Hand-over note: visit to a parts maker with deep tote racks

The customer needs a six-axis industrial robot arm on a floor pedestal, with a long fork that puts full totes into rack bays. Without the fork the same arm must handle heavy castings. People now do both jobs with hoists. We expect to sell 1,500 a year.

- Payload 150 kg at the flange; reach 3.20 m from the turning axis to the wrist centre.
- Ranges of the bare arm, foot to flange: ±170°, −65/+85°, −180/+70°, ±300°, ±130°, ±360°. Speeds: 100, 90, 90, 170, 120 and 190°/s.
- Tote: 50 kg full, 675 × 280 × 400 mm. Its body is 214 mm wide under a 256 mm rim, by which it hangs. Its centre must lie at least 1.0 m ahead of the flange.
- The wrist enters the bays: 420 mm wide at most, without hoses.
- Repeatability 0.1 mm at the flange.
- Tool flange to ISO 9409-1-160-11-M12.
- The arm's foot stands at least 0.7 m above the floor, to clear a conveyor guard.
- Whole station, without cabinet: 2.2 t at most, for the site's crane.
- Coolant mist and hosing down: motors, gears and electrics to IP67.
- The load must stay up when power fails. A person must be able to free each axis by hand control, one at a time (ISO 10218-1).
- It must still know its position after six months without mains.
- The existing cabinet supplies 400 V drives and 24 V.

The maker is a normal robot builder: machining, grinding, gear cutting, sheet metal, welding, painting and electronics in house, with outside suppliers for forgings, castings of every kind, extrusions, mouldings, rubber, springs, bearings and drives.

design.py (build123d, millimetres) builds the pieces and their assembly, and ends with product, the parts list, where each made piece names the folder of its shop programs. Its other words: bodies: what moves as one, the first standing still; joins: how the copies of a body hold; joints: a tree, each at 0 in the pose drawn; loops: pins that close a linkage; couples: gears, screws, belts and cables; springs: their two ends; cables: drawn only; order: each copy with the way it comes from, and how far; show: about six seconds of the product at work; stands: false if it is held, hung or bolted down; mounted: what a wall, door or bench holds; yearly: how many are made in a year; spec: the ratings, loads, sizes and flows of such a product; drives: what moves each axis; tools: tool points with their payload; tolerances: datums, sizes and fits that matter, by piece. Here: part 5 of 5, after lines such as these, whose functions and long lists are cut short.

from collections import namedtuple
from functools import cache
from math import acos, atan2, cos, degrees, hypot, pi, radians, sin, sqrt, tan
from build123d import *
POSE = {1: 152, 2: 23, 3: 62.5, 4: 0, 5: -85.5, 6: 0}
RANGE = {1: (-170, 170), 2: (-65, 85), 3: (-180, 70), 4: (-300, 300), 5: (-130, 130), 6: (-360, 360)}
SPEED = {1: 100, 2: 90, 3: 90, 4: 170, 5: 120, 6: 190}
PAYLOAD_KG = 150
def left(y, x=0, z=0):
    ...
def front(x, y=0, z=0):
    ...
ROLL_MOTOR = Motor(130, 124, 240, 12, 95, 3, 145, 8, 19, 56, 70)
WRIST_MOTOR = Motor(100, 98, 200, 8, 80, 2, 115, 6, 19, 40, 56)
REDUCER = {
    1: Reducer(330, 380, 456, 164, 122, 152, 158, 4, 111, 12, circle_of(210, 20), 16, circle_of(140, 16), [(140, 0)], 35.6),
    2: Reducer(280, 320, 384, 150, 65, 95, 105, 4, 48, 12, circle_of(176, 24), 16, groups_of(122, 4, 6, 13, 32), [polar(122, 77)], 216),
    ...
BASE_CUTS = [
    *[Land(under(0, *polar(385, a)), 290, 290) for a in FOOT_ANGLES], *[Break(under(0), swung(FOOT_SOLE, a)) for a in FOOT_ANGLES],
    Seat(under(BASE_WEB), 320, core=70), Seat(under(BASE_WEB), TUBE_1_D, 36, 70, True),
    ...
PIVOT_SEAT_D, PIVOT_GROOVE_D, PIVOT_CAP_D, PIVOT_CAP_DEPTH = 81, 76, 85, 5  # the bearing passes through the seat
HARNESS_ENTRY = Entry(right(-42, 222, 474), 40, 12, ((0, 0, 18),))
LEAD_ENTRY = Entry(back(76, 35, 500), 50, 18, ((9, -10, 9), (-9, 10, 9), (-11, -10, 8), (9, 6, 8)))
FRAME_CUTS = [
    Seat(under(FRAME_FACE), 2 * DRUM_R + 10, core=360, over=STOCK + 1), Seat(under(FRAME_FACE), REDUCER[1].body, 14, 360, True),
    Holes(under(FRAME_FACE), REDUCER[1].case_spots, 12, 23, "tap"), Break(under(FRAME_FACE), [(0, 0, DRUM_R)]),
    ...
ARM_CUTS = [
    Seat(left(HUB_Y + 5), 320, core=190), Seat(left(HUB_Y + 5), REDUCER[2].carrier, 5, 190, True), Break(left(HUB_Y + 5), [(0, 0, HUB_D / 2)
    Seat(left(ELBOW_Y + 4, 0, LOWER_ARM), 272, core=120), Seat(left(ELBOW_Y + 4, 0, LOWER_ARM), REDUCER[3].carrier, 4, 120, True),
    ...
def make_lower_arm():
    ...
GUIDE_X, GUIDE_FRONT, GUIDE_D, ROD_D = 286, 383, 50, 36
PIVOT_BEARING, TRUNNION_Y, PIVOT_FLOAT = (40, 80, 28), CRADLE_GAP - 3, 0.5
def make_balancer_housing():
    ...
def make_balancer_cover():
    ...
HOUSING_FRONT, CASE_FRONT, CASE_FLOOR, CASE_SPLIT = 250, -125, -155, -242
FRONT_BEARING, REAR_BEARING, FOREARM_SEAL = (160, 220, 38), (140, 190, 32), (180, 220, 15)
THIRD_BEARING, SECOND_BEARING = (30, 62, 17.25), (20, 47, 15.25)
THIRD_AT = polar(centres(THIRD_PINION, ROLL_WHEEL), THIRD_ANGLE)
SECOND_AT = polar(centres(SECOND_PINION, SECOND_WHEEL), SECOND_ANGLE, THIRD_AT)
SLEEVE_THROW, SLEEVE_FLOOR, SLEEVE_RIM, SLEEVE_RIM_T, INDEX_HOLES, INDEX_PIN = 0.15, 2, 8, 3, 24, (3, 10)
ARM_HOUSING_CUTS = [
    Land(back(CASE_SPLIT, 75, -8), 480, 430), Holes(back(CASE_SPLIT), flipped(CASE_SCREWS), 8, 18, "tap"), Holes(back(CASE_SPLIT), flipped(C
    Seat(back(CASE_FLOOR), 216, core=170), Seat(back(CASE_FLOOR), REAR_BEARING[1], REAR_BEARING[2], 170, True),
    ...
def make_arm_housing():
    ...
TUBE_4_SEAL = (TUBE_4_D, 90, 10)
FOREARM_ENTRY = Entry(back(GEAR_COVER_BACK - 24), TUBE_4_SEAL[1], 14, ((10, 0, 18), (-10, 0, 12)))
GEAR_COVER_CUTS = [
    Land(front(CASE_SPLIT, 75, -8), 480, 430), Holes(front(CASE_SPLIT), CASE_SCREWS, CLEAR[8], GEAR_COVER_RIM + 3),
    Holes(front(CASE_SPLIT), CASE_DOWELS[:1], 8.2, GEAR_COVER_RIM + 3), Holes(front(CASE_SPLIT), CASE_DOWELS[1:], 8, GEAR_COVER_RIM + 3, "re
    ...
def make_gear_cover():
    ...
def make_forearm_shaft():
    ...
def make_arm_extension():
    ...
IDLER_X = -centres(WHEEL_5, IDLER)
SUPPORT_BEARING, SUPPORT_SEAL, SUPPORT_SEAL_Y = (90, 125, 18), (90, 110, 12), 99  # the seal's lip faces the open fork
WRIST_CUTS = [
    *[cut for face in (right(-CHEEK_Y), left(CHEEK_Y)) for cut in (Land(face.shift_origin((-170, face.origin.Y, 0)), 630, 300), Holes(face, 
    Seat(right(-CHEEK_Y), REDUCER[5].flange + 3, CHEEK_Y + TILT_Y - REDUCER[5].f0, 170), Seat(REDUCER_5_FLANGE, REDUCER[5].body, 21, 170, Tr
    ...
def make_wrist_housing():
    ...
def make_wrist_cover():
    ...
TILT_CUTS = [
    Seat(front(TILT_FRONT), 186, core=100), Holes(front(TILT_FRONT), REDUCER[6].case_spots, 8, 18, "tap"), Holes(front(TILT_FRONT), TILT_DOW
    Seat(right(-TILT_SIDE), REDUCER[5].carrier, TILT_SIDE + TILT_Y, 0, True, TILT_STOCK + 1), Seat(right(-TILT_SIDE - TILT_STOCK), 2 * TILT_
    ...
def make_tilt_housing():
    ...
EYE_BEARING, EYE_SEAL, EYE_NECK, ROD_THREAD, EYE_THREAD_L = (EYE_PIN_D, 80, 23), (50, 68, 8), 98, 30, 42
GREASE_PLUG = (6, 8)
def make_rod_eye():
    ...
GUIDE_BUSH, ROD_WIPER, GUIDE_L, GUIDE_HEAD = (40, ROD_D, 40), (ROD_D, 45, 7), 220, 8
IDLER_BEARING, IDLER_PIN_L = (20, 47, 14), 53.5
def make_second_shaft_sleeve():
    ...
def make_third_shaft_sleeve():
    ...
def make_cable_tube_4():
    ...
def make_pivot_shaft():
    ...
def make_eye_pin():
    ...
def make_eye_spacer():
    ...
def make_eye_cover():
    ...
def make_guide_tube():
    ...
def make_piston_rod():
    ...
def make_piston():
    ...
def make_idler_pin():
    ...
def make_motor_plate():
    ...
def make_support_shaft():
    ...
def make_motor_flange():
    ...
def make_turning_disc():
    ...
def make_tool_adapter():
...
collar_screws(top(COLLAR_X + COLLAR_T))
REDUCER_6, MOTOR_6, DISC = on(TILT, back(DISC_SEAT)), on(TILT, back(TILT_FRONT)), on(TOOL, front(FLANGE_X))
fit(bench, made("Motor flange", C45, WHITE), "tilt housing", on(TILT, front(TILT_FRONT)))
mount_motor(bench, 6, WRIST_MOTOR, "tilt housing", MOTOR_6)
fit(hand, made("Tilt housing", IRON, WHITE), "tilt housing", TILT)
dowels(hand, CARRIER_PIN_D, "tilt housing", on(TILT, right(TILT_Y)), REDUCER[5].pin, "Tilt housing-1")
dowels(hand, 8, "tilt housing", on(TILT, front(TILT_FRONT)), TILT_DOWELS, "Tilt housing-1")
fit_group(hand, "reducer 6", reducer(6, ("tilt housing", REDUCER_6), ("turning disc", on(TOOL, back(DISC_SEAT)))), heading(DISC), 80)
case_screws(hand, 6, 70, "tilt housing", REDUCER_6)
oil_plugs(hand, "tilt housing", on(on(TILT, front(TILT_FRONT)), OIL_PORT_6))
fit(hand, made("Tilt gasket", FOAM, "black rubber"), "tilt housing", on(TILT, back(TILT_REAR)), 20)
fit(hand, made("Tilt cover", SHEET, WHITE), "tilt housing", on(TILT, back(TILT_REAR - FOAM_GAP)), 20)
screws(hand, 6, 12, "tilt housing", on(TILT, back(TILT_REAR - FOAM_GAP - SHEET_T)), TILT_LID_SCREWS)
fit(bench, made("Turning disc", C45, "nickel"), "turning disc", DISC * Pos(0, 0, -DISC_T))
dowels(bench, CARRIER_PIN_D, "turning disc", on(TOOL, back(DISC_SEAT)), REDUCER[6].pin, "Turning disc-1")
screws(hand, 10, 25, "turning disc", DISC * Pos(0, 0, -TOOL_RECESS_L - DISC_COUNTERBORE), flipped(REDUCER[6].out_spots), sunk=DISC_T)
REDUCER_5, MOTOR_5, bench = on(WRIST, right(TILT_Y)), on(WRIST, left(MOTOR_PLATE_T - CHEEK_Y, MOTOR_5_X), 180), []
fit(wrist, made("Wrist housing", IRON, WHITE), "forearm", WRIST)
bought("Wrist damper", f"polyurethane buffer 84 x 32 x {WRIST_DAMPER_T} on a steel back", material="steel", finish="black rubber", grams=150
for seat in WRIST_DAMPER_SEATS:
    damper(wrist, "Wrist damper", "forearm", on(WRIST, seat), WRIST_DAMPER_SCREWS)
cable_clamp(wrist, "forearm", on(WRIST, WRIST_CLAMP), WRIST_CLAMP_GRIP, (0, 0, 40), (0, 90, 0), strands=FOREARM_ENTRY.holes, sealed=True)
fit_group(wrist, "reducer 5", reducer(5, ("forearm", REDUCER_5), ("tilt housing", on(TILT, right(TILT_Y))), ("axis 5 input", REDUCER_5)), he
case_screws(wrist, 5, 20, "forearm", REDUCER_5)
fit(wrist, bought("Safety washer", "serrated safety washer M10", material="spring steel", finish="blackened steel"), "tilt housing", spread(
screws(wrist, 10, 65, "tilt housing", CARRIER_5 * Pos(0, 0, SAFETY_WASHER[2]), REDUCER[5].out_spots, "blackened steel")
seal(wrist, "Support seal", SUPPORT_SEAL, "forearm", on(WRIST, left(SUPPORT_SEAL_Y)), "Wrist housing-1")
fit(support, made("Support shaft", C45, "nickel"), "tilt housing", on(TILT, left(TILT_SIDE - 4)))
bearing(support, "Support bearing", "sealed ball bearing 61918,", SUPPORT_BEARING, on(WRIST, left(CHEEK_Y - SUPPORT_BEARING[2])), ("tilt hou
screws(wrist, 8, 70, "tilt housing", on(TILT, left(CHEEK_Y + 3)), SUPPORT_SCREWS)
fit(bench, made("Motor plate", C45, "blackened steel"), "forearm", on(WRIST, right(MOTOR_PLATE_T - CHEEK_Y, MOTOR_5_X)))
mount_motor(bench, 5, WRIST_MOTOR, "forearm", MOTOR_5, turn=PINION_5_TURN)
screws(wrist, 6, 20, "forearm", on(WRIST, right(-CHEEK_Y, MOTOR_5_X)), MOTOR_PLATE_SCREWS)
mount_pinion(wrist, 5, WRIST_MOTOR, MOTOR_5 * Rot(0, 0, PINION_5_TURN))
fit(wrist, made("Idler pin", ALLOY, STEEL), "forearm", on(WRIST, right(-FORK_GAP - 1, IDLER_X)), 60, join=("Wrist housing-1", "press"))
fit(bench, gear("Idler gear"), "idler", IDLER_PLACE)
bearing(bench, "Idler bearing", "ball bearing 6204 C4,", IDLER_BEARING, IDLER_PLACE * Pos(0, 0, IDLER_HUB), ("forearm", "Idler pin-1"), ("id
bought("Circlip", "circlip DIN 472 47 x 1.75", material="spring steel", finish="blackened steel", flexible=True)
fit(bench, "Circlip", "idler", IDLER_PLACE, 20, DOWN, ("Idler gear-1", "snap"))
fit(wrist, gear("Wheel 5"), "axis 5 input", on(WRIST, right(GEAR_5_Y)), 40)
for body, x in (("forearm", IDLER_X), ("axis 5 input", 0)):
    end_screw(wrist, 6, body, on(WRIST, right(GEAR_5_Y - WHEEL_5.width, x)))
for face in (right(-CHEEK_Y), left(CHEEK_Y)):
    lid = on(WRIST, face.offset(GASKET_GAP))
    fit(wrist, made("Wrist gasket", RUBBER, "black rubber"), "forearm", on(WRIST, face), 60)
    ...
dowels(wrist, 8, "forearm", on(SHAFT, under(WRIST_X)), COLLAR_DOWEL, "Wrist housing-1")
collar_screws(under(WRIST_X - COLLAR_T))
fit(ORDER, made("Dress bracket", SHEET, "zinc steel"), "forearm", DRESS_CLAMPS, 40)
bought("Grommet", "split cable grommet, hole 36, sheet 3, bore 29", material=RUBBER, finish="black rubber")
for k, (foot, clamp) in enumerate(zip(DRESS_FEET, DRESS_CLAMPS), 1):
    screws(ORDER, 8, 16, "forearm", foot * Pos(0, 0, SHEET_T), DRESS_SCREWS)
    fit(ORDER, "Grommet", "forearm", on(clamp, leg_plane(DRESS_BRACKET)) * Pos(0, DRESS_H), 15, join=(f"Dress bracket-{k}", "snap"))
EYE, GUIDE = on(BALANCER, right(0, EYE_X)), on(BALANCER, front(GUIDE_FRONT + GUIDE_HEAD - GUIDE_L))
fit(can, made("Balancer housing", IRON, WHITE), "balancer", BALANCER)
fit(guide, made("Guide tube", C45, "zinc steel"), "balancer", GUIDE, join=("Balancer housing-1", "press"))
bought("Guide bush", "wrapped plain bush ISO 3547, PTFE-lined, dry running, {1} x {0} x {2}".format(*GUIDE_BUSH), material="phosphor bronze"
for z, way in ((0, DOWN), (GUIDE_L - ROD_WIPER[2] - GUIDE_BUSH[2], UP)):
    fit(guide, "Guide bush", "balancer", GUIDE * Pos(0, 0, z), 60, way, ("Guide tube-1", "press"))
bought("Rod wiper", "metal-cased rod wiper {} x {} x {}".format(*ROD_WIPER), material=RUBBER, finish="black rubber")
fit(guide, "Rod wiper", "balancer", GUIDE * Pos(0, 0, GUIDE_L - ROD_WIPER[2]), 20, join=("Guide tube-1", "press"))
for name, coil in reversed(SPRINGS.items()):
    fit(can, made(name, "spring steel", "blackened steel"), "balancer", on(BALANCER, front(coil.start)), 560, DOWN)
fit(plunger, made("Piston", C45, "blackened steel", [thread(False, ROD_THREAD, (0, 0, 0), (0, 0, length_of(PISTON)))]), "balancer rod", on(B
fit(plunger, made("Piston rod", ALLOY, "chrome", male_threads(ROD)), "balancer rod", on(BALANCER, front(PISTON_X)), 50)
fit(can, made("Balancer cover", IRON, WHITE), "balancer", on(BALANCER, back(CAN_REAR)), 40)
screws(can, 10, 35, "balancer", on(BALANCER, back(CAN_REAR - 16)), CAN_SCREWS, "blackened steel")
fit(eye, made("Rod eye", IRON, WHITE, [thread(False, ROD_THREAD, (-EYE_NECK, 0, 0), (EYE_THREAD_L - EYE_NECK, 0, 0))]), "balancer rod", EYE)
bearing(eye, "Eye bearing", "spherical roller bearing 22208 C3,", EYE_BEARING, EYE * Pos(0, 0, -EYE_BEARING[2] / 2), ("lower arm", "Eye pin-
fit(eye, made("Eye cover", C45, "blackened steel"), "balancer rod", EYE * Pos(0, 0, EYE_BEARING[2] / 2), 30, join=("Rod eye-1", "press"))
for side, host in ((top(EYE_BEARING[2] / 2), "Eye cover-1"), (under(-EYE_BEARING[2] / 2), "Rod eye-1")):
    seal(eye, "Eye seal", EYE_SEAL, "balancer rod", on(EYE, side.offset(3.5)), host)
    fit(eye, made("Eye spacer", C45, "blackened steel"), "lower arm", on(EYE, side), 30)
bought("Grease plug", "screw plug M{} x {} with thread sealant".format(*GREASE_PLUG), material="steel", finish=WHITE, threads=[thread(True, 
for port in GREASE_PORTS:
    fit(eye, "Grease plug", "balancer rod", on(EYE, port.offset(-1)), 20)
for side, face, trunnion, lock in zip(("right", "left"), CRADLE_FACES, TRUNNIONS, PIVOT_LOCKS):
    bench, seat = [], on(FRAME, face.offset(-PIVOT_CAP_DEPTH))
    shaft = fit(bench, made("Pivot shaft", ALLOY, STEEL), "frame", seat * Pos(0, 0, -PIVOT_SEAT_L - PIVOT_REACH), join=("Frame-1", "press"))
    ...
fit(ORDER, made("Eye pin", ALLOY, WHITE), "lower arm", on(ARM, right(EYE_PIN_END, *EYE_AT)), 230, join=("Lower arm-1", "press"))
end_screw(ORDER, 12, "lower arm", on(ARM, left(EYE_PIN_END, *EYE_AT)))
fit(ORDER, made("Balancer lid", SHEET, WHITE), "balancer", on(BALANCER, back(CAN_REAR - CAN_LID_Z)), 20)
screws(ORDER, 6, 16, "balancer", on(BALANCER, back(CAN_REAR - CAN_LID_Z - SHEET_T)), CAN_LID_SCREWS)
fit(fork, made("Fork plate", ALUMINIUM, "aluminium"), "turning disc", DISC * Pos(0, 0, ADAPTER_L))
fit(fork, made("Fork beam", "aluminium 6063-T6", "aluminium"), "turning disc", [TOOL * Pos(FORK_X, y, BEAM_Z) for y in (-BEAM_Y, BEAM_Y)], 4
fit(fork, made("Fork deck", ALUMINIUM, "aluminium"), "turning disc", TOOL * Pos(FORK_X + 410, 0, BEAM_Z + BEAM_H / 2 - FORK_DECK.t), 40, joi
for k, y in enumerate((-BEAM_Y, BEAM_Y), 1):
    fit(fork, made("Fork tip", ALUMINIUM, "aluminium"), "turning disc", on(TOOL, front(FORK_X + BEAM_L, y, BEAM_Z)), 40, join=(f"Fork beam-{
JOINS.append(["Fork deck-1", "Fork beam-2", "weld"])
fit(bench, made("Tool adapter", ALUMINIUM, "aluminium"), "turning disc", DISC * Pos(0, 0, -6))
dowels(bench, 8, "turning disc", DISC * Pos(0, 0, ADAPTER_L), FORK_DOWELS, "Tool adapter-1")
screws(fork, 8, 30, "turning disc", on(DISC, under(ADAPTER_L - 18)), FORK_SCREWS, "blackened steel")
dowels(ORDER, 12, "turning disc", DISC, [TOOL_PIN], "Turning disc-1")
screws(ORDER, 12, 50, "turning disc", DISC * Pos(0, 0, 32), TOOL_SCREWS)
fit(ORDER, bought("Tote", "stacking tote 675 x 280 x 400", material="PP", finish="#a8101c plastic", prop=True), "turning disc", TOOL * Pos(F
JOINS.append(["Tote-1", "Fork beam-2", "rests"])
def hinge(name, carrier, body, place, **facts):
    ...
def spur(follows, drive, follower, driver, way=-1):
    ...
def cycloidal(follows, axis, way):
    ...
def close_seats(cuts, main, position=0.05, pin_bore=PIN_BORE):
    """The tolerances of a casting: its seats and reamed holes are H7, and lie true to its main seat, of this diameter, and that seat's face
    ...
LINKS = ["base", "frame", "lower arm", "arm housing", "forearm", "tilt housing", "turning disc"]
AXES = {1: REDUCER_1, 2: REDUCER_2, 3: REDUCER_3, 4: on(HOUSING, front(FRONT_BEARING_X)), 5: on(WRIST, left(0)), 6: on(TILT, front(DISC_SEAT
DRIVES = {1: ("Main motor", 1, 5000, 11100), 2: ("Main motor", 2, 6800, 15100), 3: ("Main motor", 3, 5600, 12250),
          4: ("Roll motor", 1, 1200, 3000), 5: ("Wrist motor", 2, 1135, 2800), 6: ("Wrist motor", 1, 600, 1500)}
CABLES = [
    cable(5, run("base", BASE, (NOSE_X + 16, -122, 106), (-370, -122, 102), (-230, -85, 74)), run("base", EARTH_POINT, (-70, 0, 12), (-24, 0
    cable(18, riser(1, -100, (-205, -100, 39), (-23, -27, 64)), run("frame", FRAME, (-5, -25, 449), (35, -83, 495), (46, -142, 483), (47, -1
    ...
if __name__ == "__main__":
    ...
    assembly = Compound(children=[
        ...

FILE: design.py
        PLACES["Brake release board"][0] * make_brake_release_board(),  # Brake release board-1
        PLACES["Backup battery"][0] * make_battery(),  # Backup battery-1
        *[place * make_screw(3, 6) for place in PLACES["Screw M3x6, nylon patch"]],  # Screw M3x6, nylon patch
        PLACES["Harness entry plug"][0] * make_entry_plug(HARNESS_ENTRY),  # Harness entry plug-1
        PLACES["Lead entry plug"][0] * make_entry_plug(LEAD_ENTRY),  # Lead entry plug-1
        PLACES["Board gasket"][0] * make_board_gasket(),  # Board gasket-1
        *[place * make_screw(6, 12) for place in PLACES["Screw M6x12, thread lock"]],  # Screw M6x12, thread lock
        PLACES["Harness bracket"][0] * make_harness_bracket(),  # Harness bracket-1
        *[place * make_cable_clamp(HARNESS_STRANDS) for place in PLACES["Cable clamp for 3"]],  # Cable clamp for 3
        *[place * make_screw(8, 16) for place in PLACES["Screw M8x16, thread lock"]],  # Screw M8x16, thread lock
        PLACES["Reducer 2 case"][0] * make_reducer_case(2),  # Reducer 2 case-1
        PLACES["Reducer 2 carrier"][0] * make_reducer_carrier(2),  # Reducer 2 carrier-1
        *[place * make_reducer_bearing(2) for place in PLACES["Reducer 2 main bearing"]],  # Reducer 2 main bearing
        *[place * make_reducer_disc(2) for place in PLACES["Reducer 2 cycloid disc"]],  # Reducer 2 cycloid disc
        *[place * make_reducer_crank(2) for place in PLACES["Reducer 2 crank"]],  # Reducer 2 crank
        PLACES["Reducer 2 input gear"][0] * make_reducer_input(2),  # Reducer 2 input gear-1
        PLACES["O-ring for 320"][0] * make_o_ring(REDUCER[2].body, REDUCER[2].cord),  # O-ring for 320-1
        *[place * make_damper() for place in PLACES["Damper"]],  # Damper
        PLACES["Lower arm"][0] * make_lower_arm(),  # Lower arm-1
        *[place * make_screw(6, 25) for place in PLACES["Screw M6x25, thread lock"]],  # Screw M6x25, thread lock
        *[place * make_screw(16, 160) for place in PLACES["Screw M16x160, thread lock"]],  # Screw M16x160, thread lock
        PLACES["Arm housing"][0] * make_arm_housing(),  # Arm housing-1
        PLACES["Forearm shaft"][0] * make_forearm_shaft(),  # Forearm shaft-1
        PLACES["Forearm seal"][0] * make_seal(FOREARM_SEAL),  # Forearm seal-1
        PLACES["Front bearing inner ring"][0] * make_inner_ring(FRONT_BEARING),  # Front bearing inner ring-1
        PLACES["Front bearing outer ring"][0] * make_outer_ring(FRONT_BEARING),  # Front bearing outer ring-1
        PLACES["Rear bearing inner ring"][0] * make_inner_ring(REAR_BEARING),  # Rear bearing inner ring-1
        PLACES["Rear bearing outer ring"][0] * make_outer_ring(REAR_BEARING),  # Rear bearing outer ring-1
        *[place * make_dowel(*INDEX_PIN) for place in PLACES["Dowel 3x10"]],  # Dowel 3x10
        *[place * make_second_shaft_sleeve() for place in PLACES["Second shaft sleeve"]],  # Second shaft sleeve
        *[place * make_third_shaft_sleeve() for place in PLACES["Third shaft sleeve"]],  # Third shaft sleeve
        *[place * make_inner_ring(SECOND_BEARING) for place in PLACES["Second shaft bearing inner ring"]],  # Second shaft bearing inner ring
        *[place * make_outer_ring(SECOND_BEARING) for place in PLACES["Second shaft bearing outer ring"]],  # Second shaft bearing outer ring
        *[place * make_inner_ring(THIRD_BEARING) for place in PLACES["Third shaft bearing inner ring"]],  # Third shaft bearing inner ring
        *[place * make_outer_ring(THIRD_BEARING) for place in PLACES["Third shaft bearing outer ring"]],  # Third shaft bearing outer ring
        PLACES["Forearm shim"][0] * ring(*SHIMS["Forearm"]),  # Forearm shim-1
        PLACES["Roll wheel"][0] * make_roll_wheel(),  # Roll wheel-1
        *[place * make_screw(10, 45) for place in PLACES["Screw M10x45, thread lock"]],  # Screw M10x45, thread lock
        PLACES["Cable tube 4"][0] * make_cable_tube_4(),  # Cable tube 4-1
        PLACES["Second pinion shaft"][0] * make_second_pinion_shaft(),  # Second pinion shaft-1
        PLACES["Second shaft key"][0] * make_key(SECOND_KEY),  # Second shaft key-1
        PLACES["First wheel"][0] * make_first_wheel(),  # First wheel-1
        PLACES["Third pinion shaft"][0] * make_third_pinion_shaft(),  # Third pinion shaft-1
        PLACES["Third shaft key"][0] * make_key(THIRD_KEY),  # Third shaft key-1
        PLACES["Second wheel"][0] * make_second_wheel(),  # Second wheel-1
        PLACES["Second shaft shim"][0] * ring(*SHIMS["Second shaft"]),  # Second shaft shim-1
        PLACES["Third shaft shim"][0] * ring(*SHIMS["Third shaft"]),  # Third shaft shim-1
        *[place * make_dowel(8, 24) for place in PLACES["Dowel 8x24"]],  # Dowel 8x24
        PLACES["Gear cover"][0] * make_gear_cover(),  # Gear cover-1
        *[place * make_screw(8, 25) for place in PLACES["Screw M8x25, thread lock"]],  # Screw M8x25, thread lock
        PLACES["Tube seal 4"][0] * make_seal(TUBE_4_SEAL),  # Tube seal 4-1
        PLACES["Forearm entry plug"][0] * make_entry_plug(FOREARM_ENTRY),  # Forearm entry plug-1
        PLACES["Roll motor housing"][0] * make_motor_housing(ROLL_MOTOR),  # Roll motor housing-1
        PLACES["Roll motor stator"][0] * make_motor_stator(ROLL_MOTOR),  # Roll motor stator-1
        PLACES["Roll motor brake"][0] * make_motor_brake(ROLL_MOTOR),  # Roll motor brake-1
        PLACES["Roll motor resolver"][0] * make_motor_resolver(ROLL_MOTOR),  # Roll motor resolver-1
        PLACES["Roll motor rotor"][0] * make_motor_rotor(ROLL_MOTOR),  # Roll motor rotor-1
        PLACES["O-ring for 95"][0] * make_o_ring(ROLL_MOTOR.spigot, ROLL_MOTOR.cord),  # O-ring for 95-1
        PLACES["Pinion 4"][0] * make_pinion_4(),  # Pinion 4-1
        *[place * ring(*END_WASHERS[6]) for place in PLACES["End washer M6"]],  # End washer M6
        PLACES["Reducer 3 case"][0] * make_reducer_case(3),  # Reducer 3 case-1
        PLACES["Reducer 3 carrier"][0] * make_reducer_carrier(3),  # Reducer 3 carrier-1
        *[place * make_reducer_bearing(3) for place in PLACES["Reducer 3 main bearing"]],  # Reducer 3 main bearing
        *[place * make_reducer_disc(3) for place in PLACES["Reducer 3 cycloid disc"]],  # Reducer 3 cycloid disc
        *[place * make_reducer_crank(3) for place in PLACES["Reducer 3 crank"]],  # Reducer 3 crank
        PLACES["Reducer 3 input gear"][0] * make_reducer_input(3),  # Reducer 3 input gear-1
        PLACES["Reducer 3 pilot bearing"][0] * ring(*PILOT_BEARING),  # Reducer 3 pilot bearing-1
        PLACES["O-ring for 272"][0] * make_o_ring(REDUCER[3].body, REDUCER[3].cord),  # O-ring for 272-1
        PLACES["Junction box"][0] * make_junction_box(),  # Junction box-1
        PLACES["Elbow bracket"][0] * make_elbow_bracket(),  # Elbow bracket-1
        *[place * make_oval_gasket() for place in PLACES["Oval gasket"]],  # Oval gasket
        *[place * make_oval_cover() for place in PLACES["Oval cover"]],  # Oval cover
        PLACES["Arm extension"][0] * make_arm_extension(),  # Arm extension-1
        *[place * make_screw(12, 45) for place in PLACES["Screw M12x45, thread lock"]],  # Screw M12x45, thread lock
        PLACES["Motor flange"][0] * make_motor_flange(),  # Motor flange-1
        *[place * make_motor_housing(WRIST_MOTOR) for place in PLACES["Wrist motor housing"]],  # Wrist motor housing
        *[place * make_motor_stator(WRIST_MOTOR) for place in PLACES["Wrist motor stator"]],  # Wrist motor stator
        *[place * make_motor_brake(WRIST_MOTOR) for place in PLACES["Wrist motor brake"]],  # Wrist motor brake
        *[place * make_motor_resolver(WRIST_MOTOR) for place in PLACES["Wrist motor resolver"]],  # Wrist motor resolver
        *[place * make_motor_rotor(WRIST_MOTOR) for place in PLACES["Wrist motor rotor"]],  # Wrist motor rotor
        *[place * make_o_ring(WRIST_MOTOR.spigot, WRIST_MOTOR.cord) for place in PLACES["O-ring for 80"]],  # O-ring for 80
        PLACES["Tilt housing"][0] * make_tilt_housing(),  # Tilt housing-1
        PLACES["Reducer 6 case"][0] * make_reducer_case(6),  # Reducer 6 case-1
        PLACES["Reducer 6 carrier"][0] * make_reducer_carrier(6),  # Reducer 6 carrier-1
        *[place * make_reducer_bearing(6) for place in PLACES["Reducer 6 main bearing"]],  # Reducer 6 main bearing
        *[place * make_reducer_disc(6) for place in PLACES["Reducer 6 cycloid disc"]],  # Reducer 6 cycloid disc
        *[place * make_reducer_crank(6) for place in PLACES["Reducer 6 crank"]],  # Reducer 6 crank
        PLACES["Reducer 6 input gear"][0] * make_reducer_input(6),  # Reducer 6 input gear-1
        PLACES["O-ring for 136"][0] * make_o_ring(REDUCER[6].body, REDUCER[6].cord),  # O-ring for 136-1
        *[place * make_screw(8, 70) for place in PLACES["Screw M8x70, thread lock"]],  # Screw M8x70, thread lock
        PLACES["Tilt gasket"][0] * make_tilt_gasket(),  # Tilt gasket-1
        PLACES["Tilt cover"][0] * make_tilt_cover(),  # Tilt cover-1
        PLACES["Turning disc"][0] * make_turning_disc(),  # Turning disc-1
        *[place * make_screw(10, 25) for place in PLACES["Screw M10x25, thread lock"]],  # Screw M10x25, thread lock
        PLACES["Wrist housing"][0] * make_wrist_housing(),  # Wrist housing-1
        *[place * make_wrist_damper() for place in PLACES["Wrist damper"]],  # Wrist damper
        PLACES["Cable clamp for 2"][0] * make_cable_clamp(FOREARM_ENTRY.holes),  # Cable clamp for 2-1
        *[place * make_screw(6, 45) for place in PLACES["Screw M6x45, thread lock"]],  # Screw M6x45, thread lock
        PLACES["Reducer 5 case"][0] * make_reducer_case(5),  # Reducer 5 case-1
        PLACES["Reducer 5 carrier"][0] * make_reducer_carrier(5),  # Reducer 5 carrier-1
        *[place * make_reducer_bearing(5) for place in PLACES["Reducer 5 main bearing"]],  # Reducer 5 main bearing
        *[place * make_reducer_disc(5) for place in PLACES["Reducer 5 cycloid disc"]],  # Reducer 5 cycloid disc
        *[place * make_reducer_crank(5) for place in PLACES["Reducer 5 crank"]],  # Reducer 5 crank
        PLACES["Reducer 5 input gear"][0] * make_reducer_input(5),  # Reducer 5 input gear-1
        PLACES["O-ring for 184"][0] * make_o_ring(REDUCER[5].body, REDUCER[5].cord),  # O-ring for 184-1
        *[place * make_screw(8, 20) for place in PLACES["Screw M8x20, thread lock"]],  # Screw M8x20, thread lock
        *[place * ring(*SAFETY_WASHER) for place in PLACES["Safety washer"]],  # Safety washer
        *[place * make_screw(10, 65) for place in PLACES["Screw M10x65, thread lock"]],  # Screw M10x65, thread lock
        PLACES["Support bearing inner ring"][0] * make_inner_ring(SUPPORT_BEARING),  # Support bearing inner ring-1
        PLACES["Support bearing outer ring"][0] * make_outer_ring(SUPPORT_BEARING),  # Support bearing outer ring-1
        PLACES["Support shaft"][0] * make_support_shaft(),  # Support shaft-1
        PLACES["Support seal"][0] * make_seal(SUPPORT_SEAL),  # Support seal-1
        *[place * ring(*SEALING_WASHER) for place in PLACES["Sealing washer"]],  # Sealing washer
        PLACES["Motor plate"][0] * make_motor_plate(),  # Motor plate-1
        *[place * make_screw(6, 20) for place in PLACES["Screw M6x20, thread lock"]],  # Screw M6x20, thread lock
        PLACES["Pinion 5"][0] * make_pinion_5(),  # Pinion 5-1
        PLACES["Idler pin"][0] * make_idler_pin(),  # Idler pin-1
        PLACES["Idler gear"][0] * make_idler_gear(),  # Idler gear-1
        PLACES["Idler bearing inner ring"][0] * make_inner_ring(IDLER_BEARING),  # Idler bearing inner ring-1
        PLACES["Idler bearing outer ring"][0] * make_outer_ring(IDLER_BEARING),  # Idler bearing outer ring-1
        PLACES["Circlip"][0] * make_circlip(),  # Circlip-1
        PLACES["Wheel 5"][0] * make_wheel_5(),  # Wheel 5-1
        *[place * make_wrist_gasket() for place in PLACES["Wrist gasket"]],  # Wrist gasket
        *[place * make_wrist_cover() for place in PLACES["Wrist cover"]],  # Wrist cover
        *[place * make_dress_bracket() for place in PLACES["Dress bracket"]],  # Dress bracket
        *[place * make_grommet() for place in PLACES["Grommet"]],  # Grommet
        PLACES["Balancer housing"][0] * make_balancer_housing(),  # Balancer housing-1
        PLACES["Guide tube"][0] * make_guide_tube(),  # Guide tube-1
        *[place * ring(*GUIDE_BUSH) for place in PLACES["Guide bush"]],  # Guide bush
        PLACES["Rod wiper"][0] * make_seal(ROD_WIPER),  # Rod wiper-1
        PLACES["Core spring"][0] * make_core_spring(),  # Core spring-1
        PLACES["Inner spring"][0] * make_inner_spring(),  # Inner spring-1
        PLACES["Middle spring"][0] * make_middle_spring(),  # Middle spring-1
        PLACES["Outer spring"][0] * make_outer_spring(),  # Outer spring-1
        PLACES["Piston"][0] * make_piston(),  # Piston-1
        PLACES["Piston rod"][0] * make_piston_rod(),  # Piston rod-1
        PLACES["Balancer cover"][0] * make_balancer_cover(),  # Balancer cover-1
        *[place * make_screw(10, 35) for place in PLACES["Screw M10x35, thread lock"]],  # Screw M10x35, thread lock
        PLACES["Balancer lid"][0] * make_balancer_lid(),  # Balancer lid-1
        PLACES["Rod eye"][0] * make_rod_eye(),  # Rod eye-1
        PLACES["Eye bearing inner ring"][0] * make_inner_ring(EYE_BEARING),  # Eye bearing inner ring-1
        PLACES["Eye bearing outer ring"][0] * make_outer_ring(EYE_BEARING),  # Eye bearing outer ring-1
        PLACES["Eye cover"][0] * make_eye_cover(),  # Eye cover-1
        *[place * make_seal(EYE_SEAL) for place in PLACES["Eye seal"]],  # Eye seal
        *[place * make_eye_spacer() for place in PLACES["Eye spacer"]],  # Eye spacer
        *[place * make_grub(*GREASE_PLUG) for place in PLACES["Grease plug"]],  # Grease plug
        *[place * make_inner_ring(PIVOT_BEARING) for place in PLACES["Pivot bearing inner ring"]],  # Pivot bearing inner ring
        *[place * make_outer_ring(PIVOT_BEARING) for place in PLACES["Pivot bearing outer ring"]],  # Pivot bearing outer ring
        *[place * make_pivot_shaft() for place in PLACES["Pivot shaft"]],  # Pivot shaft
        *[place * make_grub(8, 16) for place in PLACES["Set screw M8x16, thread lock"]],  # Set screw M8x16, thread lock
        *[place * make_pivot_cap() for place in PLACES["Pivot cap"]],  # Pivot cap
        PLACES["Eye pin"][0] * make_eye_pin(),  # Eye pin-1
        PLACES["End washer M12"][0] * ring(*END_WASHERS[12]),  # End washer M12-1
        PLACES["Screw M12x20, thread lock"][0] * make_screw(12, 20),  # Screw M12x20, thread lock-1
        PLACES["Fork plate"][0] * make_fork_plate(),  # Fork plate-1
        *[place * make_fork_beam() for place in PLACES["Fork beam"]],  # Fork beam
        PLACES["Fork deck"][0] * make_fork_deck(),  # Fork deck-1
        *[place * make_fork_tip() for place in PLACES["Fork tip"]],  # Fork tip
        PLACES["Tool adapter"][0] * make_tool_adapter(),  # Tool adapter-1
        *[place * make_screw(8, 30) for place in PLACES["Screw M8x30, thread lock"]],  # Screw M8x30, thread lock
        PLACES["Dowel 12x24"][0] * make_dowel(12, 24),  # Dowel 12x24-1
        PLACES["Tote"][0] * make_tote(),  # Tote-1
    ])

product = {
    "name": "Six-axis industrial robot arm, 150 kg, 3.20 m",
    "yearly": 1500,
    "pieces": PIECES,
    "bodies": BODIES,
    "joins": JOINS,
    "joints": [
        *[hinge(f"axis {k}", LINKS[k - 1], LINKS[k], AXES[k], range=[end - POSE[k] for end in RANGE[k]]) for k in AXES],
        hinge("axis 1 input", "frame", "axis 1 input", REDUCER_1),
        hinge("motor 1", "frame", "motor 1 rotor", MOTOR_1),
        hinge("motor 2", "frame", "motor 2 rotor", MOTOR_2),
        hinge("motor 3", "arm housing", "motor 3 rotor", MOTOR_3),
        hinge("third shaft", "arm housing", "third shaft", on(HOUSING, front(CASE_FLOOR, *THIRD_AT))),
        hinge("second shaft", "arm housing", "second shaft", on(HOUSING, front(CASE_FLOOR, *SECOND_AT))),
        hinge("motor 4", "arm housing", "motor 4 rotor", MOTOR_4),
        hinge("axis 5 input", "forearm", "axis 5 input", on(WRIST, left(GEAR_5_Y))),
        hinge("idler", "forearm", "idler", on(WRIST, left(GEAR_5_Y, IDLER_X))),
        hinge("motor 5", "forearm", "motor 5 rotor", MOTOR_5),
        hinge("motor 6", "tilt housing", "motor 6 rotor", MOTOR_6),
        hinge("balancer swing", "frame", "balancer", on(BALANCER, left(0))),
        {"name": "balancer stroke", "type": "slide", "on": "balancer", "moves": "balancer rod", "at": point(BALANCER, GUIDE_X, 0, 0), "axis": heading(BALANCER, 1, 0, 0)},
    ],
    "loops": [{"between": ["balancer rod", "lower arm"], "at": point(EYE), "axis": heading(EYE)}],
    "couples": [
        cycloidal("axis 1 input", 1, 1), spur("motor 1", "axis 1 input", "Pinion 1", "Centre gear"),
        cycloidal("motor 2", 2, 1),
        cycloidal("motor 3", 3, -1),
        spur("third shaft", "axis 4", "Third pinion shaft", "Roll wheel"), spur("second shaft", "third shaft", "Second pinion shaft", "Second wheel"), spur("motor 4", "second shaft", "Pinion 4", "First wheel"),
        cycloidal("axis 5 input", 5, 1), spur("idler", "axis 5 input", "Idler gear", "Wheel 5"), spur("motor 5", "idler", "Pinion 5", "Idler gear"),
        cycloidal("motor 6", 6, -1),
    ],
    "springs": [{"copy": name + "-1", "from": ["balancer rod", point(BALANCER, coil.start, 0, 0)], "to": ["balancer", point(BALANCER, coil.seat, 0, 0)]} for name, coil in SPRINGS.items()],
    # With 150 kg on a level forearm, the balancer leaves the drive of axis 2 at most 6.7 kN m to hold at any lean.
    "drives": [{"joint": f"axis {k}", "by": [f"{name} stator-{copy}", f"{name} rotor-{copy}"], "rated": rated, "peak": peak, "speed": SPEED[k], "brake": True}
               for k, (name, copy, rated, peak) in DRIVES.items()],
    # The payload holds near the flange; out on the long fork, axis 5 carries a tote of 50 kg.
    "tools": [{"on": "Turning disc-1", "at": point(DISC), "payload_kg": PAYLOAD_KG}],
    # Supply, all from the cabinet, which fuses each rail and whose two-channel stop circuit opens the drives' contactors and drops the brakes:
    #   400 V from six drives, by the power socket and power harness: motors 1 to 3 take 18 A (40 A peak), motor 4 8 A (20 A), motors 5 and 6 5 A (13 A).
    #   Earth from the power socket to the screw under the base, and with each motor's lead to its housing.
    #   24 V 4.5 A for the six brakes, by the power socket and a cable of 2 x 1 and 3 x 0.25 mm2 to the brake release board. A brake opens only on both release lines together, or on its own guarded button.
    #   In a power failure a 24 V 7 Ah battery at the cabinet, behind a diode, feeds the brake release board alone; both release lines stay off, so that only the buttons open a brake.
    #   24 V 0.3 A for the measurement board, by the signal socket; it excites each resolver with 4 V rms at 10 kHz.
    #   On its 3.6 V battery it pulses the resolvers 250 times a second and goes on counting turns, at 1 mA: nine months without mains.
    #   Each motor's signal lead has five screened pairs: three for the resolver and one for the thermistor, to the measurement board, and one of 0.5 mm2 for the brake (0.9 A at most), to the brake release board.
    #   Motors 1 and 2 have such a lead each; those of motors 3 to 6 run together in the signal harness as far as the junction box.
    "cables": CABLES,
    "order": ORDER,
    "show": [
        {"move": {"axis 2": 17, "axis 3": -32, "axis 5": 15}, "seconds": 1},
        {"move": {"axis 2": -25, "axis 3": -55, "axis 5": 80}, "seconds": 1.2},
        {"move": {"axis 1": -175}, "seconds": 2},
        {"move": {"axis 2": 20, "axis 3": -75, "axis 4": 50, "axis 5": 43, "axis 6": -41}, "seconds": 1.2},
        {"move": {f"axis {k}": 0 for k in AXES}, "seconds": 2},
    ],
    "tolerances": {name: close_seats(*casting) for name, *casting in (
        ("Base", BASE_CUTS, REDUCER[1].carrier, 0.1), ("Frame", FRAME_CUTS, REDUCER[1].body, 0.05, PIVOT_CAP_D), ("Lower arm", ARM_CUTS, REDUCER[2].carrier, 0.2), ("Arm housing", ARM_HOUSING_CUTS, REAR_BEARING[1]),
        ("Gear cover", GEAR_COVER_CUTS, TUBE_4_SEAL[1]), ("Wrist housing", WRIST_CUTS, REDUCER[5].body), ("Tilt housing", TILT_CUTS, REDUCER[5].carrier))},
    "stands": False,
    "mounted": ["Floor plate-1", *[f"Floor anchor-{k + 1}" for k in range(len(ANCHORS))]],
    # Gearboxes, motors, the board room, forearm and wrist are sealed. Base and lower arm hold only sheathed cable and potted sockets, and drain through their openings.
    "spec": {"grams": 1730000, "volts": 400, "ip": 67, "mates": [["Turning disc-1", "PCD 160"]]},
}
